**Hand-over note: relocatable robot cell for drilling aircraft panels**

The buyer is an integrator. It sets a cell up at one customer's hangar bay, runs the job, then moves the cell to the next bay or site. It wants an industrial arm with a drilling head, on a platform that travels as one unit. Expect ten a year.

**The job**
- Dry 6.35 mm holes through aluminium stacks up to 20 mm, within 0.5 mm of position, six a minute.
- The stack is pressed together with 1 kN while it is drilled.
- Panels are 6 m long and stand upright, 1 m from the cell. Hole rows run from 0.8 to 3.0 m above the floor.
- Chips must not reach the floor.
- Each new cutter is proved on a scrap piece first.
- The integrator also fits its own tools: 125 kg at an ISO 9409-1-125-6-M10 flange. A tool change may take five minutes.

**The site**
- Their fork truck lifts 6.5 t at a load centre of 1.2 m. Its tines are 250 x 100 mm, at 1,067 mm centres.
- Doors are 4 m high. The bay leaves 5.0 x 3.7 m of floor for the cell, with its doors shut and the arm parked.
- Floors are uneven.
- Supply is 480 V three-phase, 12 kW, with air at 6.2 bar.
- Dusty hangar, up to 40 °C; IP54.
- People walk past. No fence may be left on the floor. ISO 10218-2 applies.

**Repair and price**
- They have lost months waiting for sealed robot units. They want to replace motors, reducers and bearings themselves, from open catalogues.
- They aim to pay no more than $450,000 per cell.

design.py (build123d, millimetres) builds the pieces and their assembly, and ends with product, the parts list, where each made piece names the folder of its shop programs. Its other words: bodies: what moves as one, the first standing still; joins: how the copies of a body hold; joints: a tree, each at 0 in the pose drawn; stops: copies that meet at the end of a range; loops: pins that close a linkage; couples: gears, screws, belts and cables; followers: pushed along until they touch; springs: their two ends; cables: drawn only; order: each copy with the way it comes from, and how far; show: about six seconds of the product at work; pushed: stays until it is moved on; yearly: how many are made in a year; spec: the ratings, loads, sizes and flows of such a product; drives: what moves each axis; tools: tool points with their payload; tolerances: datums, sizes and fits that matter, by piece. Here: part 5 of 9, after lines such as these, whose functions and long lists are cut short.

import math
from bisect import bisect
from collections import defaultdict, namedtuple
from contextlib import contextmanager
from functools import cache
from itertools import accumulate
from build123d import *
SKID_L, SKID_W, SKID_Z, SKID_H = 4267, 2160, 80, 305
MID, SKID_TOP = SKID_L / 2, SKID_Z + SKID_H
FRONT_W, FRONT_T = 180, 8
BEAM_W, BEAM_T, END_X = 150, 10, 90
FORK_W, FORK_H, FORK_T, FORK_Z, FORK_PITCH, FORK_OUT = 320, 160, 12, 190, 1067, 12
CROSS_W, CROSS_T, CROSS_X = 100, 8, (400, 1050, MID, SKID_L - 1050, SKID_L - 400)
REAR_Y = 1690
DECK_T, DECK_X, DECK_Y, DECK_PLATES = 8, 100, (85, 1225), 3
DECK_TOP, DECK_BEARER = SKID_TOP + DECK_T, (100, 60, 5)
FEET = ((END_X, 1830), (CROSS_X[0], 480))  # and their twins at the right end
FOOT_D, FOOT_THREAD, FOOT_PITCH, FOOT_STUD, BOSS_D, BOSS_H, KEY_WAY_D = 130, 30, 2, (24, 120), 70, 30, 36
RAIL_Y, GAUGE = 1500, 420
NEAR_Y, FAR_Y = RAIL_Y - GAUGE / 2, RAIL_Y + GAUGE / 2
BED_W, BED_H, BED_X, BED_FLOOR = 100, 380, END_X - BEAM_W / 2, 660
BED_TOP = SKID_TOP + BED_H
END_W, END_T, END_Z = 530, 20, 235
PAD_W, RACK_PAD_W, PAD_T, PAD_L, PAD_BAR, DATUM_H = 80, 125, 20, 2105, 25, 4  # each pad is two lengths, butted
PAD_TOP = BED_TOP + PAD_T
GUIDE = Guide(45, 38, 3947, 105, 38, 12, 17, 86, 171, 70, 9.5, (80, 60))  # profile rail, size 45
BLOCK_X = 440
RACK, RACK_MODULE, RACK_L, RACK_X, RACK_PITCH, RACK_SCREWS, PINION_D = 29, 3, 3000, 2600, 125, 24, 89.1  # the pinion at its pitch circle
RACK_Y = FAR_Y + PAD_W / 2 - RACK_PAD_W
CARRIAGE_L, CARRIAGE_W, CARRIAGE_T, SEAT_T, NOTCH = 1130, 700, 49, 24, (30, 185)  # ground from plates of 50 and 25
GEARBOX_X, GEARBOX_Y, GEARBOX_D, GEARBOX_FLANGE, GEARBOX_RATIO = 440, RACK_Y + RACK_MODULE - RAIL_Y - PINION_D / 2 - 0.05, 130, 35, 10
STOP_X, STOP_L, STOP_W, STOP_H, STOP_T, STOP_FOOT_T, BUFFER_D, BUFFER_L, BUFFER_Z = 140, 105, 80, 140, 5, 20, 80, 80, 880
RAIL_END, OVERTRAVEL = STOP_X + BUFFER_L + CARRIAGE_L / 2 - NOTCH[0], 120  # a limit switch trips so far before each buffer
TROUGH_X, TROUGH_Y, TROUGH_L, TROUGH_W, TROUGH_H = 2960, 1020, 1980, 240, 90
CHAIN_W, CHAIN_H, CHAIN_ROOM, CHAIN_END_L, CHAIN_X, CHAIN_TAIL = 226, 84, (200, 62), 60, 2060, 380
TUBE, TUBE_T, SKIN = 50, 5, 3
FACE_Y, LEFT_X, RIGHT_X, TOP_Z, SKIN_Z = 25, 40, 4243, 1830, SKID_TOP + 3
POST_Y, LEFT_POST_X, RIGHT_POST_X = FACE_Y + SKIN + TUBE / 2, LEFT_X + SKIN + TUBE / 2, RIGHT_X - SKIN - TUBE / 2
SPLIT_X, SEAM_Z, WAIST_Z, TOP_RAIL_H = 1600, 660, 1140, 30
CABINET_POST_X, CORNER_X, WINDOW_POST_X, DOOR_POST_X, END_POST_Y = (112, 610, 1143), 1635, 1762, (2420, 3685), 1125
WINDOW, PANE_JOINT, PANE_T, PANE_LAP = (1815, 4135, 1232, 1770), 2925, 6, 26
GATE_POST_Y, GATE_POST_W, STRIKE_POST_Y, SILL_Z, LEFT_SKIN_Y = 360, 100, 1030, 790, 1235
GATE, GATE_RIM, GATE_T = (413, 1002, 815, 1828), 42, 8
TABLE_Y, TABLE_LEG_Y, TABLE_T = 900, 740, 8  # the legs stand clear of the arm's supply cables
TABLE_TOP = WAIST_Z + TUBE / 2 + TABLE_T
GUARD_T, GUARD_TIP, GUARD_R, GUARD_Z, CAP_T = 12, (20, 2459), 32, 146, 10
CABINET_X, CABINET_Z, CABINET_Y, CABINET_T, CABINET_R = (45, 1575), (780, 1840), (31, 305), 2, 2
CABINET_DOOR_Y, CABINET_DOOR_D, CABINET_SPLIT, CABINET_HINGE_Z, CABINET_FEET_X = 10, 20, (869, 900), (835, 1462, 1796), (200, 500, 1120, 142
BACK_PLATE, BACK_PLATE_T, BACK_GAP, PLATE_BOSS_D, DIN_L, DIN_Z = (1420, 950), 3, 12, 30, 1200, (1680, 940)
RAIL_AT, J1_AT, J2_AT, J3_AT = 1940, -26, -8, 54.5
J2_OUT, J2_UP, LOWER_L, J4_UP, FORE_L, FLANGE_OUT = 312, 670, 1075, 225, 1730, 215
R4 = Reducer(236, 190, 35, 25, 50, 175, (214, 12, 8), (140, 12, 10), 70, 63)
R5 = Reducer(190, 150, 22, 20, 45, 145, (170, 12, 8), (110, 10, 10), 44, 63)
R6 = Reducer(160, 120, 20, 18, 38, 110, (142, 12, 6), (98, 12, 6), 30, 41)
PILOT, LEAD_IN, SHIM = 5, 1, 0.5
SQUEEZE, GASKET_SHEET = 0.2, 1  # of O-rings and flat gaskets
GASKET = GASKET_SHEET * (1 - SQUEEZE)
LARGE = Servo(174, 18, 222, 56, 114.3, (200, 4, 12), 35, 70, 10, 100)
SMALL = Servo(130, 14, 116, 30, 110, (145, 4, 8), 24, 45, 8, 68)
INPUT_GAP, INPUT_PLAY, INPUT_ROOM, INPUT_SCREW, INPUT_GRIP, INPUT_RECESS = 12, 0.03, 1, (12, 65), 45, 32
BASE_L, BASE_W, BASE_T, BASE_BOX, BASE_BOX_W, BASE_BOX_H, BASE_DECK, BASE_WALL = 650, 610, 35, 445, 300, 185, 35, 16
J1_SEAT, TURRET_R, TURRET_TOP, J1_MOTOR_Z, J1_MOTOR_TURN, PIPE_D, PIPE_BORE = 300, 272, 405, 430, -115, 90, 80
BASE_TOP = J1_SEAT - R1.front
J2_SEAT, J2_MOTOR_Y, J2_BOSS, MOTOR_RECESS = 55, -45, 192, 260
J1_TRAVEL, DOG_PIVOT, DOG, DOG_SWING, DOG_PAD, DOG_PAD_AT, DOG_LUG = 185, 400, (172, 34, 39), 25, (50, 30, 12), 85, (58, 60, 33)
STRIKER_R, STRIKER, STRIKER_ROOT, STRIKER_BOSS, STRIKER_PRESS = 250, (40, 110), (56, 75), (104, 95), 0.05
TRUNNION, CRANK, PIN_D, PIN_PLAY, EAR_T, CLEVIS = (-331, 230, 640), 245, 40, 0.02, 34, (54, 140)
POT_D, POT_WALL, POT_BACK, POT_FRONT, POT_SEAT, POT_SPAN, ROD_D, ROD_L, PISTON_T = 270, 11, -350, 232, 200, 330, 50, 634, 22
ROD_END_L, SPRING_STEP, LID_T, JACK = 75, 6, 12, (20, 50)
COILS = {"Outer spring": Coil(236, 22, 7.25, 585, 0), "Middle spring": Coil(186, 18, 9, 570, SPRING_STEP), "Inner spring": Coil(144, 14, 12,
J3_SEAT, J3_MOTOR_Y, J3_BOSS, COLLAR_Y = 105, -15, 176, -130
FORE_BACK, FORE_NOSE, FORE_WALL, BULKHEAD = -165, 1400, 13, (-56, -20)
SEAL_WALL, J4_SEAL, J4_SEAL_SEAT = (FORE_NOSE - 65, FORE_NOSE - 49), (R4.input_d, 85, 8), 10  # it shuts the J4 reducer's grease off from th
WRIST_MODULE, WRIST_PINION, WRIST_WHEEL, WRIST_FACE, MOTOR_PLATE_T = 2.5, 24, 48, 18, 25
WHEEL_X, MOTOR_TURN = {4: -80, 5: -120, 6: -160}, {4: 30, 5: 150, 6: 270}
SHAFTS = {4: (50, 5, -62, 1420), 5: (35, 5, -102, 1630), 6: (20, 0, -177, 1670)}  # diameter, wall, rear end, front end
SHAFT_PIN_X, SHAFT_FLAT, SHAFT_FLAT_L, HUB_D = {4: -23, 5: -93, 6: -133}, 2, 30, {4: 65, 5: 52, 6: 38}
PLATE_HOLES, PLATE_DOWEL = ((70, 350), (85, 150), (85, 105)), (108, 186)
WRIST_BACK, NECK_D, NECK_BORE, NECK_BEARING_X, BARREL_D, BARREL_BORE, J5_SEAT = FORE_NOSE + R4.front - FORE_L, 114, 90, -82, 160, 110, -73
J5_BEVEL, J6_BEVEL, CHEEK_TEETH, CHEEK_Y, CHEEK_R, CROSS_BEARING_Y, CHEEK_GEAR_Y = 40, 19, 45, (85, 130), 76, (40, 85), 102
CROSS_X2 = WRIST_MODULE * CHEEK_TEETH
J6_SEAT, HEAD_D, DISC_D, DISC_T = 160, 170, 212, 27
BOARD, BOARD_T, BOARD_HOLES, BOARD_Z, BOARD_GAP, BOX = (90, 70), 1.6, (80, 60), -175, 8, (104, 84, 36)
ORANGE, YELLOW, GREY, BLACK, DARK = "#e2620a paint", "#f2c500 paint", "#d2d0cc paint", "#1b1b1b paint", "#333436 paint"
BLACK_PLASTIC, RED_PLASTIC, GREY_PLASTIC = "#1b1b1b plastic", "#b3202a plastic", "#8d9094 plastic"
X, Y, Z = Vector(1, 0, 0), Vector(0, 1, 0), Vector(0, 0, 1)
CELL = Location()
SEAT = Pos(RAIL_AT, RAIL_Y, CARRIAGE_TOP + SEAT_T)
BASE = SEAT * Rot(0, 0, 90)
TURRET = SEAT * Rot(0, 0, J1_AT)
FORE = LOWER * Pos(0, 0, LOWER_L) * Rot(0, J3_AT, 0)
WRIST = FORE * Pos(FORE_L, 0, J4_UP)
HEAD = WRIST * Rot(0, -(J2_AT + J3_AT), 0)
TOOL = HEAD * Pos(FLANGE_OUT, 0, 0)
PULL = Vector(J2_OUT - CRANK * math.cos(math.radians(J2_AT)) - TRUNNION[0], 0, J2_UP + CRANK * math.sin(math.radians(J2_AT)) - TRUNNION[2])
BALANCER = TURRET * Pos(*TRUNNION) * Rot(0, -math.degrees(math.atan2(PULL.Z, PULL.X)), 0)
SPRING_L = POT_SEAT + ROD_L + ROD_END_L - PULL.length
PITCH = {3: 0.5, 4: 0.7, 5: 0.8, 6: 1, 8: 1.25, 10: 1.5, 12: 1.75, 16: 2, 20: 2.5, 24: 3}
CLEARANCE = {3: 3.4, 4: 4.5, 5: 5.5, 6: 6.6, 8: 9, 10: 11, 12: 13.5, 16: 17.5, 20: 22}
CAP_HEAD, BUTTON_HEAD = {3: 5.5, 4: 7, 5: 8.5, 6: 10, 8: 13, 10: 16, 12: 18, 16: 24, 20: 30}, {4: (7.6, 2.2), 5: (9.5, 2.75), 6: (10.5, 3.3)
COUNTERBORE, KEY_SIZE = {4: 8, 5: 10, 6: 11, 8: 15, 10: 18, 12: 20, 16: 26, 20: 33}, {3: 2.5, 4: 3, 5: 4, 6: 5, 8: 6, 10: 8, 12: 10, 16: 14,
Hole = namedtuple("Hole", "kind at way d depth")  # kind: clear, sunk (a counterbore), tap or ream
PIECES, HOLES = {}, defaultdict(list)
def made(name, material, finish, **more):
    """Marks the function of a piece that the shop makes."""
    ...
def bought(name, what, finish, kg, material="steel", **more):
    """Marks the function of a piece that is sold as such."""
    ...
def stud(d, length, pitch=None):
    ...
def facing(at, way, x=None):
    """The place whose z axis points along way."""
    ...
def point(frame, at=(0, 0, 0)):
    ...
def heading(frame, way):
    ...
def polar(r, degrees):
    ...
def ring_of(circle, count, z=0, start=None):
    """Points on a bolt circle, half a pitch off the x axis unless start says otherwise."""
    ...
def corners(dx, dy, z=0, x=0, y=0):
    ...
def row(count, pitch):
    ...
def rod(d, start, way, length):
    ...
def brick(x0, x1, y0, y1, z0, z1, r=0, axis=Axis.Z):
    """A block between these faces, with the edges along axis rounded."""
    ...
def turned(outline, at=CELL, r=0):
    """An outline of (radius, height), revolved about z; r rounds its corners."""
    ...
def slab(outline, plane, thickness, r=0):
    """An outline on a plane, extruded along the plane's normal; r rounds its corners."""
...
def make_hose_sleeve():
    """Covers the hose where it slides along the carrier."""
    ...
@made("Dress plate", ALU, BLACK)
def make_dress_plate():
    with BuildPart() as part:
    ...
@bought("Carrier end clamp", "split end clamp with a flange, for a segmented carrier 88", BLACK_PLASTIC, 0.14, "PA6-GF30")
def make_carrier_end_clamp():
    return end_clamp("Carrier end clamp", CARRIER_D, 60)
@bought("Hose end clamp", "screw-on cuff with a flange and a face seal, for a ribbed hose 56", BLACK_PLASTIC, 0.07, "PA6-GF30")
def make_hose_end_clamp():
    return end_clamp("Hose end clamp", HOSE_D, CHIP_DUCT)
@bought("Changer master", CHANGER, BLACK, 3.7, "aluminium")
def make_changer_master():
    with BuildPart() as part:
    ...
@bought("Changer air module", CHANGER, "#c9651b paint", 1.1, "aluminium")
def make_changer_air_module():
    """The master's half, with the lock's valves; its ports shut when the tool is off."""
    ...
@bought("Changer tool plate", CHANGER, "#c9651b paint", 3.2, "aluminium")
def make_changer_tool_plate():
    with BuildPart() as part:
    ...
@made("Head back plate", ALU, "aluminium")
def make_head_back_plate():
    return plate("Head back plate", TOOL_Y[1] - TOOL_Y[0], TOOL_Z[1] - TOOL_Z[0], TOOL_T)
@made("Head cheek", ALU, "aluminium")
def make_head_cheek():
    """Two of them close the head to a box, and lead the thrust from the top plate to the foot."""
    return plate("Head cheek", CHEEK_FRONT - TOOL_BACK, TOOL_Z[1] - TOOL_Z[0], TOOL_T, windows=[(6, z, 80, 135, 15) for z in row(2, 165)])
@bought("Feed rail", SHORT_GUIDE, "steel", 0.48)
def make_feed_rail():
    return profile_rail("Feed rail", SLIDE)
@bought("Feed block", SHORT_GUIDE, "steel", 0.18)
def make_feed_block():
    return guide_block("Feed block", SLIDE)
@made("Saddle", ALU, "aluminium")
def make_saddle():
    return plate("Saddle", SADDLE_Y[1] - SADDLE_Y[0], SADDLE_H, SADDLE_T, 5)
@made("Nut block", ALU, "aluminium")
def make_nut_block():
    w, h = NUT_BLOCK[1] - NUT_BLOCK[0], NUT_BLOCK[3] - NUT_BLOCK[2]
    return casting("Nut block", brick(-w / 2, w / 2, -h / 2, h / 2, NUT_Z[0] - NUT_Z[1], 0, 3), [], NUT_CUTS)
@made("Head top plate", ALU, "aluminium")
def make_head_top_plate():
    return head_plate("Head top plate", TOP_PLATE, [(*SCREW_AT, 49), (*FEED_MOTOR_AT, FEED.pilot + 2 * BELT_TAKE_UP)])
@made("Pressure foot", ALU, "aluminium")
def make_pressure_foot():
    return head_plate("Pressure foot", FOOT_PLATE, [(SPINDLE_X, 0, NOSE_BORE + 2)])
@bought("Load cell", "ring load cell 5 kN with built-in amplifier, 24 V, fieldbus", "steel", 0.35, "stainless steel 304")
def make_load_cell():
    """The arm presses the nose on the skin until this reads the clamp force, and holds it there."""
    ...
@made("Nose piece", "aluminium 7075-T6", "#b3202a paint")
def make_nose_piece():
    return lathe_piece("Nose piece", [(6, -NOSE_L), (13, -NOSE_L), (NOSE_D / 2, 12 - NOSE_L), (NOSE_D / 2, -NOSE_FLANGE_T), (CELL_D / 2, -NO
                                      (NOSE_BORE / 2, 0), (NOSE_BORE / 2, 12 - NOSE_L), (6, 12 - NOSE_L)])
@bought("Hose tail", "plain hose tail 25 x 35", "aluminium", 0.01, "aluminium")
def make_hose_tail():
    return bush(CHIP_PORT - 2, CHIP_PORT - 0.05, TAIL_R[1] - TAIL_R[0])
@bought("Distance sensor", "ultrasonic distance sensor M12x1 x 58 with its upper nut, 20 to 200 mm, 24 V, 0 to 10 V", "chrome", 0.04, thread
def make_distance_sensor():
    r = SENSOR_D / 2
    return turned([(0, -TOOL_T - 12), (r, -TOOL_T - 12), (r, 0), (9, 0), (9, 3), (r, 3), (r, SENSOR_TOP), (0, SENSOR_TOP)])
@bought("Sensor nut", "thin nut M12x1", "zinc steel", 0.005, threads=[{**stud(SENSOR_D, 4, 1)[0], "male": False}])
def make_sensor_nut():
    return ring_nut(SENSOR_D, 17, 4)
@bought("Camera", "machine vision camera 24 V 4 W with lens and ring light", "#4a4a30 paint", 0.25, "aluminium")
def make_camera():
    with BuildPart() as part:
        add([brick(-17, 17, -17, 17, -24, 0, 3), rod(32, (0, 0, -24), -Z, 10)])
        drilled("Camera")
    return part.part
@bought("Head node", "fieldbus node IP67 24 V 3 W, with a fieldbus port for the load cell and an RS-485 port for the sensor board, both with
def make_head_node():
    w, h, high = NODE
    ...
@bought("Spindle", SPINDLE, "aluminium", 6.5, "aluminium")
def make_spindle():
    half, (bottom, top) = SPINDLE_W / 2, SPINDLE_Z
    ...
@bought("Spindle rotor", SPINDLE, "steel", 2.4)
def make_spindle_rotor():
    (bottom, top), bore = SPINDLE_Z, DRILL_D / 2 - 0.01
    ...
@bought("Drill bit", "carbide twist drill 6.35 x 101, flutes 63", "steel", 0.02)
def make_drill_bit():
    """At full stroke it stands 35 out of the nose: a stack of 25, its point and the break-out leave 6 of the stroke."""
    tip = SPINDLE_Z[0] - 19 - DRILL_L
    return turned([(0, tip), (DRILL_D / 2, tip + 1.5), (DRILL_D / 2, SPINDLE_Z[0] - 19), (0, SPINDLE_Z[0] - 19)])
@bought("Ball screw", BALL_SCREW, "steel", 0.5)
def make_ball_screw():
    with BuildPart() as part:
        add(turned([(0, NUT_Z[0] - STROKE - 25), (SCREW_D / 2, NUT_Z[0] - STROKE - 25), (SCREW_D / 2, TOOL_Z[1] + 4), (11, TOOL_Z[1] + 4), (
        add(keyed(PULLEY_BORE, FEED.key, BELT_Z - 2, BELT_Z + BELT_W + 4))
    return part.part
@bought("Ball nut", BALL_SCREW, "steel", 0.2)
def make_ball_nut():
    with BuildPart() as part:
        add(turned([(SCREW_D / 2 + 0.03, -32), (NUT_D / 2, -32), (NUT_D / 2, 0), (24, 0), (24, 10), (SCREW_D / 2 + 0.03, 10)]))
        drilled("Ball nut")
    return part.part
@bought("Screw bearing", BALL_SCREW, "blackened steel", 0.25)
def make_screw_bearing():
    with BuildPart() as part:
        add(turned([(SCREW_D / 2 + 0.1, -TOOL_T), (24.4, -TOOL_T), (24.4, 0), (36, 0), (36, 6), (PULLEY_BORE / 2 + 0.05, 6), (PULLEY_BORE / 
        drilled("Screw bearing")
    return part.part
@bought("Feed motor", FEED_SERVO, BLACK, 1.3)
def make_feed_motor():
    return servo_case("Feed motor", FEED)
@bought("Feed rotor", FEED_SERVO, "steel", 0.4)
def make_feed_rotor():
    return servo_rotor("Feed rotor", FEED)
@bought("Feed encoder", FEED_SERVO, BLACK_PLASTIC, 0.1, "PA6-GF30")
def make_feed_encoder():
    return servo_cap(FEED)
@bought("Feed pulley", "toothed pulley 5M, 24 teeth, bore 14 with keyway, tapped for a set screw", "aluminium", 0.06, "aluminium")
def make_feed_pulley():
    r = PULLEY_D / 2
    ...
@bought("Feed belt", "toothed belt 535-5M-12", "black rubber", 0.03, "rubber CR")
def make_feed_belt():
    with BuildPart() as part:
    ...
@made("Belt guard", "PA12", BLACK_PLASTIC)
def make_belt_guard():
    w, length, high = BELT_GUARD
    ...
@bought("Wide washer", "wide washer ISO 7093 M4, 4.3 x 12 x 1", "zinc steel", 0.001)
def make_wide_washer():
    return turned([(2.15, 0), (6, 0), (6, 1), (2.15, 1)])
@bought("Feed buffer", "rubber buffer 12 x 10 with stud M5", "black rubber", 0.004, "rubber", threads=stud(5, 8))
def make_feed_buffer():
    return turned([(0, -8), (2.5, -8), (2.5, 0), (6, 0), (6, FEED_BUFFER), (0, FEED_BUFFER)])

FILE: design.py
@made("Sensor board", "FR4", "green")
def make_sensor_board():
    with BuildPart() as part:
        with BuildSketch():
            Rectangle(*BOARD)
            with GridLocations(*BOARD_HOLES, 2, 2):
                Circle(1.6, mode=Mode.SUBTRACT)
        extrude(amount=BOARD_T)
    return part.part


@bought("Board spacer", "spacer sleeve 6 x 3.2 x 8", "white plastic", 0.001, "PA6")
def make_board_spacer():
    return turned([(1.6, 0), (3, 0), (3, BOARD_GAP), (1.6, BOARD_GAP)])


BOX_WALL, BOX_EAR = 3, 10


@made("Board cover", "PA12", BLACK_PLASTIC)
def make_board_cover():
    w, h, high = BOX
    with BuildPart() as part:
        add([brick(-w / 2, w / 2, -h / 2, h / 2, 0, high, 5), brick(-w / 2 - BOX_EAR - 6, w / 2 + BOX_EAR + 6, -12, 12, 0, BOX_WALL, 5)])
        cut(brick(BOX_WALL - w / 2, w / 2 - BOX_WALL, BOX_WALL - h / 2, h / 2 - BOX_WALL, 0, high - BOX_WALL, 2), *[brick(-35, 35, y - 5, y + 5, -5, 24, 4, Axis.Y) for y in (-h / 2, h / 2)])
        drilled("Board cover")
    return part.part


# ================================================================ standard parts
@cache
def make_cap_screw(d, length):
    """ISO 4762"""
    head, tip = CAP_HEAD[d] / 2, min(0.6, 0.12 * d)
    with BuildPart() as part:
        add(turned([(0, -length), (d / 2 - tip, -length), (d / 2, tip - length), (d / 2, 0), (head, 0), (head, 0.9 * d), (head - 0.1 * d, d), (0, d)]))
        with BuildSketch(Plane.XY.offset(d)):
            RegularPolygon(KEY_SIZE[d] / 2, 6, major_radius=False)
        extrude(amount=-0.55 * d, mode=Mode.SUBTRACT)
    return part.part


@cache
def make_button_screw(d, length):
    """ISO 7380"""
    (head, high), tip = BUTTON_HEAD[d], min(0.6, 0.12 * d)
    with BuildPart() as part:
        add(turned([(0, -length), (d / 2 - tip, -length), (d / 2, tip - length), (d / 2, 0), (head / 2, 0), (head / 2, 0.15 * high), (0.45 * head, 0.4 * high), (0.21 * head, high), (0, high)]))
        with BuildSketch(Plane.XY.offset(high)):
            RegularPolygon(0.3 * d, 6, major_radius=False)
        extrude(amount=-0.6 * high, mode=Mode.SUBTRACT)
    return part.part


@cache
def make_flange_screw(d, length):
    """ISO 7380-2: a button head with a collar"""
    with BuildPart() as part:
        add([make_button_screw(d, length), turned([(0, 0), (1.18 * d, 0), (1.18 * d, 0.16 * d), (0, 0.16 * d)])])
    return part.part


@cache
def make_set_screw(d, length):
    """ISO 4026"""
    with BuildPart() as part:
        add(turned([(0, -length), (d / 2 - 0.6, -length), (d / 2, 0.6 - length), (d / 2, 0), (0, 0)]))
        with BuildSketch():
            RegularPolygon(d / 4, 6, major_radius=False)
        extrude(amount=-d / 2, mode=Mode.SUBTRACT)
    return part.part


CLINCH, STANDOFF_D = {5: (6.4, 8.7, 2), 6: (8.7, 11, 4)}, 7.1  # shank, body, height


@cache
def make_clinch_nut(d):
    shank, outside, high = CLINCH[d]
    return turned([(d / 2, -0.9), (shank / 2, -0.9), (shank / 2, 0), (outside / 2, 0), (outside / 2, high), (d / 2, high)])


@bought("Pane standoff", f"STANDOFF M5x{SKIN + PANE_T}", ORANGE, 0.0014)
def make_pane_standoff():
    return turned([(2.5, 0), (STANDOFF_D / 2, 0), (STANDOFF_D / 2, SKIN + PANE_T), (2.5, SKIN + PANE_T)])


@bought("Pane sleeve", "spacer sleeve 7 x 5.3 x 6", "zinc steel", 0.001)
def make_pane_sleeve():
    return turned([(2.65, 0), (3.5, 0), (3.5, PANE_T), (2.65, PANE_T)])


def flush_stud(length):
    """A self-clinching stud, M5; its head lies flush in the sheet at z = 0."""
    return turned([(0, 0), (2.5, 0), (2.5, length - 0.6), (1.9, length), (0, length)])


SKIN_STUD_L, TRAY_STUD_L, SOCKET_WAY_D = 20, 25, 16


@bought("Skin stud", f"STUD M5x{SKIN_STUD_L}", ORANGE, 0.003)
def make_skin_stud():
    return flush_stud(SKIN_STUD_L)  # coated over with the skin


def make_washer():
    """ISO 7089, M5"""
    return turned([(2.65, 0), (5, 0), (5, 1), (2.65, 1)])


@bought("Tray stud", f"STUD M5x{TRAY_STUD_L}", "zinc steel", 0.004)
def make_tray_stud():
    return flush_stud(TRAY_STUD_L)

LOCK_NUTS = {4: (7, 3.2, 5), 5: (8, 4.7, 6.2)}  # flats, the thread's height, whole height


@cache
def make_lock_nut(d):
    """ISO 10511"""
    flats, high, whole = LOCK_NUTS[d]
    with BuildPart() as part:
        with BuildSketch():
            RegularPolygon(flats / 2, 6, major_radius=False)
        extrude(amount=high)
        add(turned([(0, high), (0.47 * flats, high), (0.4 * flats, whole), (0, whole)]))
        cut(rod(d, (0, 0, 0), Z, whole))
    return part.part


@cache
def make_o_ring(bore, cord):
    """ISO 3601"""
    with BuildPart() as part:
        Torus((bore + cord) / 2, cord / 2)
    return part.part


@cache
def make_dowel(d, length):
    """ISO 2338"""
    return turned([(0, 0), (0.4 * d, 0), (d / 2, 0.1 * d), (d / 2, length - 0.1 * d), (0.4 * d, length), (0, length)])


@cache
def make_diamond_pin(size, length, shank):
    """A locating pin with a round shank; its head bears on two lands only, along y."""
    d = size - PIN_PLAY
    with BuildPart() as part:
        add(slab([(0, -0.62 * d), (0.4 * d, 0), (0, 0.62 * d), (-0.4 * d, 0)], Plane.XY, length) & rod(d, (0, 0, 0), Z, length))
        add(rod(d, (0, 0, 0), Z, shank))
    return part.part


# ================================================================ where each copy goes, in the order of assembly
AT, PLACE, BODIES, JOINS, ORDER, SCREWS = defaultdict(list), {}, {"frame": []}, [], [], {}
STEPS, STEP_OF = [ORDER], {}
SHEETS = {**dict.fromkeys(("Front skin", "Right skin", "Lower skin", "Vacuum door", "Left door", "Right door", "Mullion"), SKIN),
          "Cabinet": CABINET_T, "Back plate": BACK_PLATE_T, "Dress bracket": DRESS_T, "Arm cover": COVER_T}  # too thin for a thread: they get clinch nuts


def listed(v):
    return [round(c, 5) + 0.0 for c in v]


def copy(name, body, place):
    AT[name].append(place)
    label = f"{name}-{len(AT[name])}"
    PLACE[label] = place
    BODIES.setdefault(body, []).append(label)
    return label


def nearest(name, at):
    """The copy of that piece whose origin is nearest."""
    return name if name in PLACE else min((f"{name}-{k + 1}" for k in range(len(AT[name]))), key=lambda label: round((PLACE[label].position - at).length, 3))


def step(labels, way, travel):
    STEPS[-1].append({"put": labels, "from": listed(way), "travel": travel} if STEPS[-1] else {"put": labels})
    STEP_OF.update(dict.fromkeys(labels, (STEPS[-1], STEPS[-1][-1])))


def fit(name, body, *places, way=Z, travel=300, **joins):
    """Puts copies in, each from way in its own frame, and joins them: weld=[pieces], press=[pieces] and so on."""
    for place in places:
        label = copy(name, body, place)
        JOINS.extend([label, nearest(other, place.position), how] for how, others in joins.items() for other in others)
        step([label], heading(place, way), travel)
    return label


def fit_unit(place, *parts, way=Z, travel=300):
    """Puts in the parts of one bought unit together: (piece, body) or (piece, body, its place on the unit)."""
    labels = [copy(name, body, place * (shift[0] if shift else CELL)) for name, body, *shift in parts]
    step(labels, heading(place, way), travel)
    return labels


@contextmanager
def aside(name, frame=CELL, way=Z, travel=400):
    """What is fitted inside is built on a bench, and then goes in as one."""
    STEPS.append([])
    yield
    steps = STEPS.pop()
    STEPS[-1].append({"group": name, "steps": steps})
    if len(STEPS[-1]) > 1:
        step(["@" + name], heading(frame, way), travel)
    else:
        STEPS[-1].append({"put": ["@" + name]})


def hole(name, kind, at, way, d, depth):
    """Notes a hole of the nearest copy of that piece, in the piece's coordinates."""
    label = nearest(name, at)
    back = PLACE[label].inverse()
    new = Hole(kind, tuple(round(c, 3) + 0.0 for c in point(back, at)), Vector(listed(heading(back, way))).normalized(), d, round(depth, 3))
    known = HOLES[label.rpartition("-")[0]]
    if not any(h.kind == kind and math.dist(h.at, new.at) < 0.01 for h in known):
        known.append(new)

def standard(name, function, code, **more):
    SCREWS[name], PIECES[name] = function, {"bought": code, **more}
    return name


def threads_in(body, into, spots, way, d, depth):
    """Taps holes from these spots; a thin sheet has nuts pressed into its far side, before anything else goes on it."""
    if into not in SHEETS:
        for at in spots:
            hole(into, "tap", at, way, d, depth + 2 * PITCH[d])
        return
    name, sheet = standard(f"Clinch nut M{d}", f"make_clinch_nut({d})", f"CLINCH M{d}", finish="zinc steel"), nearest(into, spots[0])
    nuts, (steps, sheet_step) = [copy(name, body, facing(at + way * SHEETS[into], way, Plane((0, 0, 0), z_dir=way).x_dir)) for at in spots], STEP_OF[sheet]
    for at in spots:
        hole(sheet, "clear", at, way, CLINCH[d][0], SHEETS[into])
    JOINS.extend([nut, sheet, "press"] for nut in nuts)
    steps.insert(steps.index(sheet_step) + 1, {"put": nuts, "from": listed(way), "travel": 6})


def fasten(body, frame, points, size, grip, through, into, out=Z, head="Cap", sunk=0, play=0, sideways=0):
    """Screws of size (thread, length) whose heads bear at points and look toward out. They pass grip of the pieces through, and bite in the piece into, or in nuts of their own."""
    (d, length), labels, way = size, [], -heading(frame, out)
    lock = " with thread lock" * (head == "Cap")  # cap screws are stocked pre-coated, each size once
    code = {"Cap": "ISO4762", "Button": "ISO7380", "Flange": "button screw with collar ISO 7380-2"}[head]
    name = standard(f"{head} screw M{d}x{length}{lock}", f"make_{head.lower()}_screw({d}, {length})", f"{code} M{d}x{length}", finish="blackened steel", **({"threads": stud(d, length)} if head == "Flange" else {}))
    for p in points:
        at = point(frame, p)
        labels.append(copy(name, body, frame * facing(p, out)))
        if sunk:
            hole(through[0], "sunk", at - way * sunk, way, COUNTERBORE[d], sunk)
        for other in through:
            hole(other, "clear", at, way, CLEARANCE[d] + play, grip + GASKET_SHEET * other.endswith("gasket"))
    if into:
        threads_in(body, into, [point(frame, p) + way * grip for p in points], way, d, length - grip)
    if not sideways:
        return step(labels, -way, length + sunk + 5)
    for label, p in zip(labels, points):  # under an overhang, each comes in from the side
        STEPS[-1].append({"put": [label], "path": [listed(way * -(length + sunk + 2)), listed(heading(frame, Vector(p[:2]).normalized()) * sideways)]})


def pin(body, frame, points, size, way, pressed, also=(), lead=0, hard=False, under=0):
    """Dowels of size (diameter, length) whose outer ends lie at points and which go in along way. Their holes begin lead earlier. hard: hardened. under: how far their holes are reamed undersize."""
    d, length = size
    name = standard(f"Dowel {d}x{length}", f"make_dowel({d}, {length})", f"{'hardened and ground dowel pin ISO 8734' if hard else 'ISO2338'} {d}x{length}", finish="steel", material="steel")
    for p in points:
        at, along = point(frame, p), heading(frame, way)
        label = fit(name, body, frame * facing(p, way), way=-Z, travel=length + lead + 5, press=pressed)
        for other in (*pressed, *also):
            hole(other, "ream", at - along * lead, along, d - under, length + lead + 1)
    return label


def locate(body, frame, points, size, grip, fast, other, lead=0):
    """A dowel and a diamond pin that go down through grip of the piece they are fast in. The diamond's lands lie across the line between the two."""
    (first, second), (d, length) = map(Vector, points), size
    pin(body, frame, [first], size, -Z, [fast], [other], lead)
    name = standard(f"Diamond pin {d}x{length}", f"make_diamond_pin({d}, {length}, {grip - 1})", f"diamond locating pin {d} f7 x {length}", finish="steel", material="steel")
    fit(name, body, frame * facing(second, -Z, second - first), way=-Z, travel=length + lead + 5, glue=[fast])  # with retaining compound
    for piece in (fast, other):
        hole(piece, "ream", point(frame, second + Z * lead), heading(frame, -Z), d, length + lead + 1)


def screw_in(name, body, place, into, d, depth, **joins):
    """A piece with a threaded stud, and the hole that it needs."""
    threads_in(body, into, [place.position], -heading(place, Z), d, depth)
    return fit(name, body, place, travel=depth + 40, **joins)


def lock_nuts(body, places, d, travel=12):
    fit(standard(f"Lock nut M{d}", f"make_lock_nut({d})", f"ISO10511 M{d}", finish="zinc steel"), body, *places, travel=travel)


def grommet(body, place, wall, thickness):
    hole(wall, "clear", place.position, -heading(place, Z), GROMMET_D, thickness)
    fit("Grommet", body, place, travel=20, press=[wall])


def front(x, z, y=FACE_Y, toward=X):
    return facing((x, y, z), -Y, toward)


def left(y, z, x=LEFT_X, toward=-Y):
    return facing((x, y, z), -X, toward)


def right(y, z, x=RIGHT_X, toward=Y):
    return facing((x, y, z), X, toward)


def middle(edges):
    return (edges[0] + edges[1]) / 2, (edges[2] + edges[3]) / 2


def along_x(x, y, z):
    return facing((x, y, z), X, Y)


def along_y(x, y, z):
    return facing((x, y, z), Y, X)


def upright(x, y, bottom, top):
    return Pos(x, y, (bottom + top) / 2)


# ---------------------------------------------------------------- the welded skid, bed and enclosure frame (MIG fillets)
BEAM_Z, ENDS = SKID_Z + SKID_H / 2, (END_X, SKID_L - END_X)
END_BEAMS = dict(zip(ENDS, ("Left end beam", "Right end beam")))
fit("Front beam", "frame", front(MID, BEAM_Z, 0))
fit("Front web", "frame", front(MID, BEAM_Z, FRONT_W - FRONT_T), way=-Z, weld=["Front beam"])
fit("Fork tube", "frame", *[along_y(x, FORK_L / 2 - FORK_OUT, FORK_Z) for x in FORK_X], weld=["Front beam", "Front web"])
for x, name in END_BEAMS.items():
    fit(name, "frame", along_y(x, END_BEAM_Y, BEAM_Z), weld=["Front web"])
    fit("Beam cap", "frame", along_y(x, SKID_W, BEAM_Z), weld=[name])
    fit("Guard ledge", "frame", Pos(x, SKID_W + LEDGE_L / 2, GUARD_Z + LEDGE_T), way=Y, weld=["Beam cap"])
    fit("Outer rear beam", "frame", along_x(x + math.copysign((BEAM_W + REAR_OUTER_L) / 2, MID - x), REAR_Y, BEAM_Z), way=Y, travel=400, weld=[name, "Fork tube"])
fit("Middle rear beam", "frame", along_x(MID, REAR_Y, BEAM_Z), way=Y, travel=400, weld=["Fork tube-1", "Fork tube-2"])
for x in CROSS_X:
    fit("Cross member", "frame", along_y(x, CROSS_Y, BEAM_Z), way=-Y, travel=400, weld=["Front web", "Middle rear beam" if x == MID else "Outer rear beam"])
FOOT_PLACES = [(side, y, END_BEAMS.get(side, "Cross member")) for x, y in FEET for side in (x, SKID_L - x)]
for x, y, beam in FOOT_PLACES:
    hole(beam, "clear", Vector(x, y, SKID_Z), Z, FOOT_THREAD + 2, BEAM_T + 1)
    fit("Foot boss", "frame", Pos(x, y, SKID_Z - BOSS_H), way=-Z, travel=60, weld=[beam])
fit("Deck bearer", "frame", *[along_y(MID + x, FRONT_W + DECK_BEARER_L / 2, SKID_TOP - DECK_BEARER[1] / 2) for x in row(DECK_PLATES - 1, DECK_L)], way=-Y, weld=["Front web"])
fit("Bed beam", "frame", *[along_x(MID, y, SKID_TOP + BED_H / 2) for y in (NEAR_Y, FAR_Y)], way=Y, weld=list(END_BEAMS.values()))
JOINS.extend([["Bed beam-1", f"Cross member-{k + 1}", "weld"] for k in range(len(CROSS_X))] + [["Bed beam-2", beam, "weld"] for beam in ("Outer rear beam-1", "Middle rear beam-1", "Outer rear beam-2")])
JOINS.extend(["Bed beam-1", f"Deck bearer-{k}", "weld"] for k in range(1, DECK_PLATES))
fit("Bed floor", "frame", Pos(MID, RAIL_Y, BED_FLOOR), weld=["Bed beam-1", "Bed beam-2"])
fit("Bed end plate", "frame", left(RAIL_Y, END_Z + BED_END_H / 2, BED_X - END_T), weld=["Bed beam-1", "Bed beam-2", "Left end beam"])
fit("Bed end plate", "frame", right(RAIL_Y, END_Z + BED_END_H / 2, SKID_L - BED_X + END_T), weld=["Bed beam-1", "Bed beam-2", "Right end beam"])
RACK_PADS = {-1: "Left rack pad", 1: "Right rack pad"}
for s, name in RACK_PADS.items():
    fit("Guide pad", "frame", along_x(MID + s * PAD_L / 2, NEAR_Y, BED_TOP + PAD_T / 2) * Rot(0, 90 + 90 * s, 0), way=Y, weld=["Bed beam-1"])
    fit(name, "frame", along_x(MID + s * PAD_L / 2, RACK_Y + RACK_PAD_W / 2, BED_TOP + PAD_T / 2), way=Y, weld=["Bed beam-2"])
fit("Deck plate", "frame", *[Pos(MID + x, sum(DECK_Y) / 2, DECK_TOP) for x in row(DECK_PLATES, DECK_L)], travel=450, weld=["Front beam", "Cross member"])
JOINS.extend([f"Deck plate-{k + side}", f"Deck bearer-{k}", "weld"] for k in range(1, DECK_PLATES) for side in (0, 1))
fit("Chain trough", "frame", facing((TROUGH_X, TROUGH_Y, DECK_TOP), -Z), way=-Z, travel=450, weld=["Deck plate"])

REAR_BEARER_Y = CABINET_Y[1] - TUBE / 2
fit("Cabinet post", "frame", *[upright(x, POST_Y, SKID_TOP, BEARER_Z - TUBE / 2) for x in CABINET_POST_X], weld=["Front beam"])
fit("Cabinet leg", "frame", *[upright(x, REAR_BEARER_Y, DECK_TOP, BEARER_Z - TUBE / 2) for x in (CABINET_FEET_X[0], CROSS_X[1], CABINET_X[1] - TUBE)], weld=["Deck plate"])
fit("Left corner post", "frame", upright(CORNER_X, POST_Y, SKID_TOP, TOP_Z), weld=["Front beam"])
fit("Cabinet bearer", "frame", along_x(LEFT_X + SKIN + BEARER_L / 2, POST_Y, BEARER_Z), way=-X, weld=[f"Cabinet post-{k}" for k in (1, 2, 3)] + ["Left corner post"])
fit("Cabinet bearer", "frame", along_x(LEFT_X + SKIN + BEARER_L / 2, REAR_BEARER_Y, BEARER_Z), way=Y, weld=[f"Cabinet leg-{k}" for k in (1, 2, 3)])
fit("Gate post", "frame", upright(LEFT_POST_X, GATE_POST_Y, SKID_TOP, GATE_POST_TOP), way=-X, weld=["Left end beam"])
fit("Strike post", "frame", upright(LEFT_POST_X, STRIKE_POST_Y, SKID_TOP, TOP_Z), way=-X, weld=["Left end beam"])
fit("Gate sill", "frame", along_y(LEFT_POST_X, STRIKE_POST_Y - (TUBE + SILL_L) / 2, GATE[2] - 5 - TUBE / 2), way=-X, weld=["Gate post", "Strike post"])
fit("Right corner post", "frame", upright(RIGHT_POST_X, POST_Y, SKID_TOP, TOP_Z), way=X, weld=["Front beam"])
fit("End post", "frame", upright(RIGHT_POST_X, END_POST_Y, SKID_TOP, TOP_Z), way=X, weld=["Right end beam"])
fit("Door post", "frame", *[upright(x, POST_Y, SKID_TOP, UNDER_WAIST) for x in DOOR_POST_X], way=-Y, weld=["Front beam"])
fit("Waist rail", "frame", along_x((CORNER_X + RIGHT_POST_X) / 2, POST_Y, WAIST_Z), way=-X, weld=["Left corner post", "Right corner post", "Door post-1", "Door post-2"])
fit("Window post", "frame", upright(WINDOW_POST_X, POST_Y, UNDER_WAIST + TUBE, TOP_Z - TOP_RAIL_H), way=-Y, weld=["Waist rail"])
fit("Top rail", "frame", along_x((CORNER_X + RIGHT_POST_X) / 2, POST_Y, TOP_Z - TOP_RAIL_H / 2), way=-X, weld=["Left corner post", "Right corner post", "Window post"])
fit("End rail", "frame", *[along_y(RIGHT_POST_X, (POST_Y + END_POST_Y) / 2, z) for z in (WAIST_Z, TOP_Z - TUBE / 2)], way=X, weld=["Right corner post", "End post"])
TABLE_X = RIGHT_POST_X - (TUBE + TABLE_L) / 2
fit("Table leg", "frame", *[upright(x, TABLE_LEG_Y, DECK_TOP, UNDER_WAIST) for x in DOOR_POST_X], travel=1500, weld=["Deck plate"])
fit("Table rail", "frame", along_x(TABLE_X, TABLE_LEG_Y, WAIST_Z), way=Y, travel=750, weld=["Table leg-1", "Table leg-2", "End rail"])
fit("Table top", "frame", Pos(TABLE_X, (POST_Y + TABLE_Y) / 2 + 5, TABLE_TOP), way=Y, travel=1200, weld=["Table rail", "Waist rail"])
for x, y, beam in FOOT_PLACES:
    with aside(f"foot at {x:.0f}, {y}", way=-Z, travel=150):
        fit("Levelling foot", "frame", Pos(x, y, 0))
        if beam != "Cross member":
            fit("Foot nut", "frame", Pos(x, y, SKID_Z - BOSS_H), travel=110)
    if beam == "Cross member":  # the front feet are set from the deck, with a socket on an extension
        for piece, top, wall in ((beam, SKID_TOP, CROSS_T + 1), ("Deck plate", DECK_TOP, DECK_T)):
            hole(piece, "clear", Vector(x, y, top), -Z, KEY_WAY_D, wall)
fit("Type plate", "frame", *[front(x, SKID_Z + 36, -1.5) for x in (105, SKID_L - 105)], travel=30, glue=["Front beam"])

# ---------------------------------------------------------------- linear axis
for y in (NEAR_Y, FAR_Y):
    fit("Guide rail", "frame", Pos(MID, y, PAD_TOP), travel=100)
    for s, pad in RACK_PADS.items():
        fasten("frame", Pos(MID, y, PAD_TOP + GUIDE.h - GUIDE.sunk), [(x, 0, 0) for x in row(GUIDE.screws, GUIDE.pitch) if s * x > 0], (GUIDE.screw, 35), GUIDE.h - GUIDE.sunk, ["Guide rail"],
               pad if y == FAR_Y else "Guide pad", sunk=GUIDE.sunk)
    fit("Guide block", "carriage", *[Pos(RAIL_AT + x, y, PAD_TOP) for x in (BLOCK_X, -BLOCK_X)], way=-X, travel=RAIL_AT + BLOCK_X + 200)
fit("Rack", "frame", Pos(RACK_X, RACK_Y, PAD_TOP), travel=100)
for s, pad in RACK_PADS.items():
    fasten("frame", Pos(RACK_X, RACK_Y + 17, PAD_TOP + RACK - 9), [(x, 0, 0) for x in row(RACK_SCREWS, RACK_PITCH) if s * (RACK_X + x - MID) > 0], (8, 35), RACK - 9, ["Rack"], pad, sunk=9)
for k, end in enumerate((Pos(STOP_X, NEAR_Y, PAD_TOP + STOP_FOOT_T), Pos(SKID_L - STOP_X, NEAR_Y, PAD_TOP + STOP_FOOT_T) * Rot(0, 0, 180))):
    with aside(f"buffer {k + 1}", travel=200):
        fit("Buffer foot", "frame", end * Pos(-STOP_L / 2, 0, 0))
        fit("Buffer plate", "frame", end * facing((0, 0, STOP_H / 2), X, Y), way=Y, weld=["Buffer foot"])
        fit("Buffer gusset", "frame", *[end * facing((-STOP_FOOT_T, y, 0), Y, -X) for y in (STOP_T - STOP_W / 2, STOP_W / 2)], way=Y, weld=["Buffer foot", "Buffer plate"])
        screw_in("Rail buffer", "frame", end * facing((0, 0, BUFFER_Z - PAD_TOP - STOP_FOOT_T), X), "Buffer plate", 12, 16)
    fasten("frame", end, corners(56, 42, x=-64), (12, 35), STOP_FOOT_T, ["Buffer foot"], "Guide pad")
    pin("frame", end, [(-64, y, 0) for y in row(2, 42)], (12, 32), -Z, ["Buffer foot"], ["Guide pad"])
for x in (STOP_X + BUFFER_L + OVERTRAVEL, SKID_L - STOP_X - BUFFER_L - OVERTRAVEL):
    fit("Limit switch", "frame", front(x, LIMIT_Z, NEAR_Y - BED_W / 2), travel=40)
    fasten("frame", front(x, LIMIT_Z, NEAR_Y - BED_W / 2), [(u, 0, 5) for u in row(2, 50)], (5, 16), 5, ["Limit switch"], "Bed beam")
FIXED_END, MOVING_END = Pos(CHAIN_X, TROUGH_Y, CHAIN_LOW), Pos(RAIL_AT + DRIVER_X, TROUGH_Y, CHAIN_HIGH)
BEND = Pos((RAIL_AT + SKID_L - RAIL_END) / 2 + DRIVER_X + CHAIN_END_L / 2 + 5, TROUGH_Y, CHAIN_LOW + CHAIN_R)
fit("Chain bend", "chain bend", BEND)
ORDER[-1] = {"put": ["Chain bend-1"], "path": [[-1500, 0, 0], [0, 0, 600]]}  # pushed along the trough, under the table
fit("Chain fixed end", "frame", FIXED_END, travel=600)
fasten("frame", FIXED_END, [(0, y, CHAIN_H / 2) for y in (-CHAIN_SIDE, CHAIN_SIDE)], (6, 95), CHAIN_H + SKIN, ["Chain fixed end", "Chain trough"], "Deck plate")
CARRIAGE = SEAT * Pos(0, 0, -SEAT_T)
fit("Carriage", "carriage", CARRIAGE)
fasten("carriage", CARRIAGE, [p for x, y, _ in corners(2 * BLOCK_X, GAUGE) for p in corners(*GUIDE.holes, 0, x, y)], (12, 65), CARRIAGE_T, ["Carriage"], "Guide block")


def fit_servo(kind, s, place, body, rotor, turn=0, travel=200):
    return fit_unit(place, (f"{kind} motor", body), (f"{kind} rotor", rotor, Rot(0, 0, turn)), (f"{kind} encoder", body), way=-Z, travel=travel)


def plug_in_servo(place, body, rotor, gear):
    JOINS.append([fit_servo("Large", LARGE, place, body, rotor)[1], gear, "press"])  # a keyed push fit, which a hand draws out again


def bolt_servo(kind, s, place, body, into, length):
    circle, count, d = s.screws
    fasten(body, place, ring_of(circle, count, -s.flange), (d, length), s.flange, [f"{kind} motor"], into, out=-Z)


GEARBOX = CARRIAGE * Pos(GEARBOX_X, GEARBOX_Y, 0)
RAIL_MOTOR = GEARBOX * facing((0, 0, GEARBOX_FLANGE), -Z)
with aside("rail drive", travel=250):
    fit_unit(GEARBOX, ("Rail gearbox", "carriage"), ("Rail gearbox output", "rail pinion"), ("Rail gearbox input", "rail rotor"))
    fit("Rack pinion", "rail pinion", GEARBOX * Pos(0, 0, -GEARBOX_DROP - 6 - RACK), way=-Z, travel=60, press=["Rail gearbox output"])
    plug_in_servo(RAIL_MOTOR, "carriage", "rail rotor", "Rail gearbox input-1")
    bolt_servo("Large", LARGE, RAIL_MOTOR, "carriage", "Rail gearbox", 35)
fasten("carriage", GEARBOX, corners(206, 110, GEARBOX_FLANGE), (10, 55), GEARBOX_FLANGE, ["Rail gearbox"], "Carriage", play=1)  # pushed into mesh, then dowelled
locate("carriage", GEARBOX, [(x, 0, DISC_T) for x in row(2, 206)], (10, 40), DISC_T, "Rail gearbox", "Carriage", GEARBOX_FLANGE - DISC_T)  # the wrist's pair of pins, sunk
DRIVER = CARRIAGE * Pos(DRIVER_X, 70 - (CARRIAGE_W + DRIVER_L) / 2, DRIVER_T)
fit("Chain driver", "carriage", DRIVER)
fasten("carriage", DRIVER, [(0, DRIVER_L / 2 - y, 0) for y in (16, 52)], (8, 30), DRIVER_T, ["Chain driver"], "Carriage")
fit("Chain moving end", "carriage", MOVING_END, way=-X, travel=80)
fasten("carriage", MOVING_END, [(0, y, CHAIN_H / 2 + DRIVER_T) for y in (-CHAIN_SIDE, CHAIN_SIDE)], (6, 30), DRIVER_T, ["Chain driver"], "Chain moving end")
screw_in("Earth screw", "carriage", CARRIAGE * Pos(400, -100, 0), "Carriage", 8, 10)
fit("Seat plate", "carriage", SEAT)


# ---------------------------------------------------------------- arm
def fit_reducer(k, place, case, output, travel=250):
    """The input gears of J2 and J3 come later, with their motors."""
    gear = [] if k in (2, 3) else [(f"J{k} reducer input", "J4 shaft" if k == 4 else f"J{k} input")]
    return fit_unit(place, (f"J{k} reducer case", case), (f"J{k} reducer output", output), *gear, travel=travel)


def fit_geared_servo(k, reducer, place, body, turn=0):
    """The input gear is slid on and screwed to the shaft on the bench; the motor then brings it into mesh."""
    gear, rotor = f"J{k} reducer input", f"J{k} rotor"
    with aside(f"J{k} motor", place, -Z, 320):
        fit_servo("Large", LARGE, place, body, rotor, turn)
        fit(gear, rotor, reducer, travel=80)
        fasten(rotor, place, [(0, 0, LARGE.shaft_l + INPUT_GRIP)], INPUT_SCREW, INPUT_GRIP, [gear], "Large rotor")


def bolt_case(k, r, place, body, into, length, sideways=0):
    circle, count, d = r.case_screws
    fasten(body, place, ring_of(circle, count, r.flange), (d, length), r.flange, [f"J{k} reducer case"], into, sideways=sideways)


def bolt_output(k, r, place, body, through, grip, length, sunk=0):
    circle, count, d = r.output_screws
    fasten(body, place, ring_of(circle, count, r.front + grip), (d, length), grip, [through], f"J{k} reducer output", sunk=sunk)


def set_screw(body, place, d, length):
    fit(standard(f"Set screw M{d}x{length} with thread lock", f"make_set_screw({d}, {length})", f"ISO4026 M{d}x{length}"), body, place, travel=length + 10)


def o_ring(body, unit, ring, z, way, first=True):
    """In a unit's groove, which is sunk along way into its face at z. first: it goes on before the unit."""
    bore, cord = ring
    name = standard(f"O-ring {bore}x{cord}", f"make_o_ring({bore}, {cord})", f"ORING {bore}x{cord}", finish="black rubber", material="rubber NBR")
    fit(name, body, unit * Pos(0, 0, z + way * cord * (1 - SQUEEZE) / 2), way=Z * (way if first else -way), travel=20)


def fit_casting(name, body, place, **how):
    """With a plug in each grease port."""
    fit(name, body, place, **how)
    for port in PORTS[name]:
        if port.kind == "tap":
            set_screw(body, place * facing(Vector(port.at) + port.way * 8, -port.way), PORT, 10)


def fit_pinion(name, body, place, bore, hub_d, d, length):
    """On a keyed shaft, with a set screw opposite the key."""
    fit(name, body, place, travel=120)
    hole(name, "tap", point(place, (-hub_d / 2, 0, 9)), heading(place, X), d, (hub_d - bore) / 2 + 1)
    set_screw(body, place * facing((-bore / 2 - length, 0, 9), -X), d, length)


def fit_bearing(kind, place, inner, shaft, outer, way=Z, travel=120):
    """The inner ring sits on a k5 seat, whose few microns of grip are not drawn"""
    ring, seat = fit_unit(place, (f"{kind} bearing inner", inner), (f"{kind} bearing outer", outer), way=way, travel=travel)
    if shaft:
        JOINS.append([ring, nearest(shaft, place.position), "press"])
    return ring, seat


J1, J2, J3 = TURRET * facing((0, 0, J1_SEAT), -Z), TURRET * along_y(J2_OUT, J2_SEAT, J2_UP), FORE * along_y(0, J3_SEAT, 0)
J4, J5, J6 = FORE * along_x(FORE_NOSE, 0, J4_UP), WRIST * facing((0, J5_SEAT, 0), -Y), HEAD * along_x(J6_SEAT, 0, 0)
J1_MOTOR = TURRET * facing(MOTOR_AT, -Z, Vector(polar(1, J1_MOTOR_TURN)))
J2_MOTOR, J3_MOTOR = TURRET * along_y(J2_OUT, J2_MOTOR_Y, J2_UP), FORE * facing((0, J3_MOTOR_Y, 0), Y, -Z)
WRIST_MOTORS = {k: FORE * facing((FORE_BACK - MOTOR_PLATE_T, y, z), X, Y if z > J4_UP else -Y) for k, (z, y) in MOTOR_PLACES.items()}
BEHIND, CROSS_1, CROSS_2 = WRIST * facing((0, 0, 0), -X, Y), HEAD * along_y(0, 0, 0), HEAD * along_y(CROSS_X2, 0, 0)
ROD = BALANCER * along_x(POT_SEAT - SPRING_L, 0, 0)
CONNECTORS = BASE * facing((-BASE_BOX - 4, 0, BASE_BOX_H / 2), -X, -Y)
FLANGE = TOOL * along_x(0, 0, 0)
STRIKER_PLACE, DOG_PLACE = TURRET * Pos(STRIKER_R, 0, J1_SEAT - STRIKER[1]), BASE * Pos(-DOG_PIVOT, 0, BASE_BOX_H)
PIPE = BASE * Pos(0, 0, BASE_TOP - BASE_DECK)


def on_shaft(x):
    return FORE * along_x(x, 0, J4_UP)


def build_cross_shaft(name, place, body, first_seat):
    """A bevel shaft of the head with its two bearings and its spur gear."""
    with aside(name, place, travel=160):
        fit(name, body, place)
        _, first = fit_bearing("Small", place * Pos(0, 0, CROSS_BEARING_Y[0]), body, name, first_seat[0])
        fit("Bearing spacer", body, place * Pos(0, 0, CROSS_BEARING_Y[0] + SMALL_BEARING[2]), travel=100)
        _, second = fit_bearing("Small", place * Pos(0, 0, CROSS_BEARING_Y[1]), body, name, "head")
        fit("Cheek gear", body, place * Pos(0, 0, CHEEK_GEAR_Y), travel=60)
        pin(body, place, [(18, 0, CHEEK_GEAR_Y + 19)], (6, 36), -X, ["Cheek gear", name], lead=1)
    JOINS.extend([[first, first_seat[1] + "-1", "press"], [second, "Wrist head-1", "press"]])


def fit_bevel_wheel(k, apex, face, floor, screw, sunk):
    """face and floor: how far the wheel's face and the floor of its socket lie from the apex."""
    fit(f"J{k} bevel wheel", f"J{k} input", apex, way=-Z, travel=70)
    fasten(f"J{k} input", apex, [(0, 0, face + sunk)], screw, floor - face - sunk, [f"J{k} bevel wheel"], f"J{k} reducer input", out=-Z, sunk=sunk)


def build_balancer():
    fit("Balancer pot", "balancer", BALANCER)
    fit("Rod bush", "balancer", BALANCER * along_x(POT_SEAT, 0, 0), travel=60, press=["Balancer pot"])
    fit("Trunnion bearing", "balancer", *[BALANCER * facing((0, s * (POT_SPAN / 2 - BUSH_L), 0), Y * s) for s in (-1, 1)], travel=60, press=["Balancer pot"])
    for name in COILS:
        fit(name, "balancer", BALANCER * facing((POT_SEAT, 0, 0), -X), travel=600)
    with aside("balancer rod", ROD, -Z, 740):  # a press holds the springs down until the lid is on
        fit("Balancer rod", "balancer rod", ROD)
        fit("Spring plate", "balancer rod", ROD, way=-Z, travel=40)
        fasten("balancer rod", ROD, [(0, 0, -PISTON_T + 8)], (20, 50), PISTON_T - 8, [], "Balancer rod", out=-Z)
    screw_in("Rod end", "balancer rod", BALANCER * facing((PULL.length - ROD_END_L, 0, 0), X, Z), "Balancer rod", 24, 36)
    lid = BALANCER * facing((POT_BACK - LID_T, 0, 0), -X)
    fit("Balancer lid", "balancer", lid, travel=60)
    fasten("balancer", lid, ring_of(*POT_SCREWS[:2]), (POT_SCREWS[2], 30), LID_T, ["Balancer lid"], "Balancer pot")
    hole("Balancer lid", "clear", point(lid, (0, -POT_BORE / 3, 0)), -heading(lid, Z), 6, LID_T)  # breather
    screw_in("Jack screw", "balancer", lid, "Balancer lid", JACK[0], LID_T)

def build_wrist():
    fit("J4 seal", "forearm", FORE * facing((SEAL_WALL[1] - J4_SEAL_SEAT + J4_SEAL[2], 0, J4_UP), -X), way=-Z, travel=80, press=["Forearm"])
    o_ring("forearm", J4, case_ring(R4), 0, 1)
    with aside("wrist", J4, travel=120):
        fit_casting("Wrist housing", "wrist", WRIST)
        fit("Cheek seal", "wrist", WRIST * along_y(0, BARREL_Y[1] - CHEEK_SEAL[1], 0), travel=20, press=["Wrist housing"])
        with aside("bevel cartridge", BEHIND, travel=320):  # each pinion is held both ways, between a shoulder and a nut on each race
            fit("Neck sleeve", "wrist", WRIST * along_x(WRIST_BACK, 0, 0))
            neck, seat = fit_bearing("Neck", BEHIND * Pos(0, 0, NECK_SHOULDER), "J5 shaft", None, "wrist", -Z, 50)
            fit("Neck ring nut", "wrist", BEHIND * facing((0, 0, NECK_SHOULDER), -Z), travel=20)
            with aside("bevel pinions", BEHIND, -Z, 100):
                fit("J5 bevel pinion", "J5 shaft", BEHIND)
                nose, nose_seat = fit_bearing("Nose", BEHIND * Pos(0, 0, NOSE_BEARING_Z), "J6 shaft", None, "J5 shaft", -Z, 30)
                fit("Nose ring nut", "J5 shaft", BEHIND * facing((0, 0, NOSE_BEARING_Z), -Z), travel=20)
                with aside("inner pinion", BEHIND, -Z, 100):
                    fit("J6 bevel pinion", "J6 shaft", BEHIND)
                    fit("Nose shim", "J6 shaft", BEHIND * Pos(0, 0, NOSE_BEARING_Z - SHIM), travel=60)
                fit("Nose lock nut", "J6 shaft", BEHIND * Pos(0, 0, NOSE_BEARING_Z + NOSE_BEARING[2]), travel=100)
                fit("Neck shim", "J5 shaft", BEHIND * Pos(0, 0, NECK_SHOULDER - SHIM), travel=90)
            fit("Neck lock nut", "J5 shaft", BEHIND * Pos(0, 0, -NECK_BEARING_X), travel=220)
            JOINS.extend([*pair, "press"] for pair in ((seat, "Neck sleeve-1"), (neck, "J5 bevel pinion-1"), (nose_seat, "J5 bevel pinion-1"), (nose, "J6 bevel pinion-1")))
        o_ring("wrist", J4, OUTPUT_RINGS[R4], R4.front, -1)
        with aside("J4 reducer", J4, -Z, 60):
            fit_reducer(4, J4, "forearm", "wrist")
            fit("J5 shaft seal", "J4 shaft", J4 * facing((0, 0, R4.front - 10), -Z), way=-Z, travel=30, press=["J4 reducer input"])
        fasten("wrist", J4, ring_of(*R4.output_screws[:2], 2 - R4.back), (R4.output_screws[2], 100), R4.front + R4.back - 2, ["J4 reducer output"], "Wrist housing", out=-Z)
    bolt_case(4, R4, J4, "forearm", "Forearm", 45, 300)
    o_ring("wrist", J5, case_ring(R5), 0, 1)
    with aside("J5 reducer", J5, travel=120):
        fit_reducer(5, J5, "wrist", "head")
        fit_bevel_wheel(5, WRIST * facing((0, 0, 0), -Y), 0.7 * J5_BEVEL, STEM_FLOOR[5] - J5_SEAT, (8, 60), 12)
    bolt_case(5, R5, J5, "wrist", "Wrist housing", 35)
    with aside("wrist head", HEAD, X, 320):
        fit_casting("Wrist head", "head", HEAD)
        fit("Seal washer", "head", HEAD * facing((0, CHEEK_Y[0], 0), -Y), travel=20, glue=["Wrist head"])
        build_cross_shaft("J6 bevel shaft", CROSS_2, "J6 bevel shaft", ("head", "Wrist head"))
        o_ring("head", J6, case_ring(R6), 0, 1)
        with aside("J6 reducer", J6, travel=100):
            fit_reducer(6, J6, "head", "flange")
            fit_bevel_wheel(6, HEAD * along_x(CROSS_X2, 0, 0), 0.7 * J6_BEVEL, J6_SEAT + STEM_FLOOR[6] - CROSS_X2, (5, 45), 7)
        bolt_case(6, R6, J6, "head", "Wrist head", 30)
        fit("Tool flange", "flange", FLANGE, travel=40)
        bolt_output(6, R6, J6, "flange", "Tool flange", FLANGE_T - 7, 20, sunk=7)
    bolt_output(5, R5, J5, "head", "Wrist head", DISC_T, 45)
    locate("head", J5, [(x, 0, R5.front + DISC_T) for x in row(2, 72)], (10, 40), DISC_T, "Wrist head", "J5 reducer output")
    build_cross_shaft("J6 cross shaft", CROSS_1, "J6 cross shaft", ("wrist", "Wrist housing"))
    cover = HEAD * along_y(CROSS_X2 / 2, CHEEK_Y[1] + GASKET + CHEEK_COVER_T, 0)
    land = (CHEEK_R + CHEEK_ROOM_R) / 2
    for place, shaft in ((CROSS_1, "J6 cross shaft"), (CROSS_2, "J6 bevel shaft")):
        fit("Cheek shim", shaft, place * Pos(0, 0, THRUST_Y - SHIM), travel=20)
        fit("Thrust bearing", shaft, place * Pos(0, 0, THRUST_Y), travel=20)
    fit("Cheek gasket", "head", cover * Pos(0, 0, (GASKET_SHEET - GASKET) / 2 - CHEEK_COVER_T), travel=20)
    spots = corners(CROSS_X2, 2 * land) + [(s * (CROSS_X2 / 2 + land), 0, 0) for s in (-1, 1)]
    for p in spots:
        hole("Cheek gasket", "clear", point(cover, p), -heading(cover, Z), GASKET_STOP_D + 0.2, CHEEK_COVER_T + 2 * GASKET_SHEET)
        fit("Gasket stop", "head", cover * Pos(p) * Pos(0, 0, -CHEEK_COVER_T - GASKET), travel=20)
    fit("Cheek cover", "head", cover, travel=40)
    for y in row(2, 90):  # grease in and out
        hole("Cheek cover", "tap", point(cover, (0, y, 0)), -heading(cover, Z), 6, CHEEK_COVER_T + 3)
        set_screw("head", cover * Pos(0, y, 0), 6, 10)
    fasten("head", cover, spots, (5, 16), CHEEK_COVER_T + GASKET, ["Cheek cover"], "Wrist head")


def build_wrist_drive():
    for k, length in JOURNAL_L.items():
        pin("forearm", FORE, [(WHEEL_X[k], *MOTOR_PLACES[k][::-1])], (JOURNAL[0], length), X, ["Forearm"], hard=True, under=JOURNAL_PRESS)
    for k in (4, 5, 6):
        name, (d, wall, rear, end), hub = f"J{k} shaft", SHAFTS[k], HUB_D[k] / 2
        with aside(name, on_shaft(0), -Z, end - FORE_BACK + 50):
            fit(f"J{k} wheel", name, on_shaft(WHEEL_X[k]))
            if wall:
                fit(f"J{k} needle bearing", name, on_shaft(WHEEL_X[k] + 1), way=-Z, travel=40, press=[f"J{k} wheel"])
            if k == 4:
                _, seat = fit_bearing("Shaft", on_shaft(BEARING_X), name, "J4 wheel", "forearm")
                JOINS.append([seat, "Forearm-1", "press"])
            fit(name, name, on_shaft(rear), travel=100)
            if wall:
                fit(f"J{k} steady", name, on_shaft((rear + end) / 2), travel=(end - rear) / 2 + STEADY_L, glue=[name])  # with retaining compound
            if k == 5:
                fit("J6 shaft seal", name, on_shaft(end - 2) * Rot(180, 0, 0), way=-Z, travel=20, press=[name])
            if k > 4:
                fit("Wheel thrust bearing" if wall else "Thrust bearing", name, on_shaft(WHEEL_X[k] + WHEEL_STEP), travel=end - rear)
            for s in ((-1, 1) if wall else (1,)):
                pin(name, on_shaft(SHAFT_PIN_X[k]), [(s * (hub - 0.5), 0, 0)], (6, 12 if wall else 36), X * -s, [f"J{k} wheel", name], lead=0.5)
    back, dowels = FORE * along_x(FORE_BACK, 0, 0), [(s * PLATE_DOWEL[0], PLATE_DOWEL[1], -MOTOR_PLATE_T) for s in (-1, 1)]
    fit("Gear case gasket", "forearm", back * Pos(0, 0, (GASKET_SHEET + GASKET) / 2), way=-Z, travel=40)
    for p in dowels:
        hole("Gear case gasket", "clear", point(back, p), heading(back, Z), CLEARANCE[8], MOTOR_PLATE_T + 2 * GASKET_SHEET)
    with aside("motor plate", back, -Z, 80):
        fit_casting("Motor plate", "forearm", back)
        ring, seat = fit_bearing("Tail", on_shaft(FORE_BACK - TAIL_BEARING[2]), "J6 shaft", None, "forearm", travel=40)
        JOINS.extend([[seat, "Motor plate-1", "press"], [ring, "J6 shaft-1", "press"]])
    pin("forearm", back, dowels, (10, 40), Z, ["Motor plate"], ["Forearm"])
    fasten("forearm", back, [(s * y, z, -MOTOR_PLATE_T) for y, z in PLATE_HOLES for s in (-1, 1)], (8, 40), MOTOR_PLATE_T + GASKET, ["Motor plate", "Gear case gasket"], "Forearm", out=-Z)
    for k, place in WRIST_MOTORS.items():
        o_ring("forearm", place, MOTOR_RING, 0, -1)
        with aside(f"J{k} motor", place, -Z, 200):
            _, rotor, _ = fit_servo("Wrist", SMALL, place, "forearm", f"J{k} rotor", 180 / WRIST_PINION)
            fit_pinion(f"J{k} pinion", f"J{k} rotor", PLACE[rotor] * Pos(0, 0, PINION_GAP), SMALL.shaft, 44, 6, 10)
            if k in JOURNAL_L:
                fit("Pinion needle bearing", f"J{k} rotor", FORE * along_x(WHEEL_X[k] + WRIST_FACE + 1 - NEEDLE_L, *MOTOR_PLACES[k][::-1]), travel=30, press=[f"J{k} pinion"])
        bolt_servo("Wrist", SMALL, place, "forearm", "Motor plate", 30)
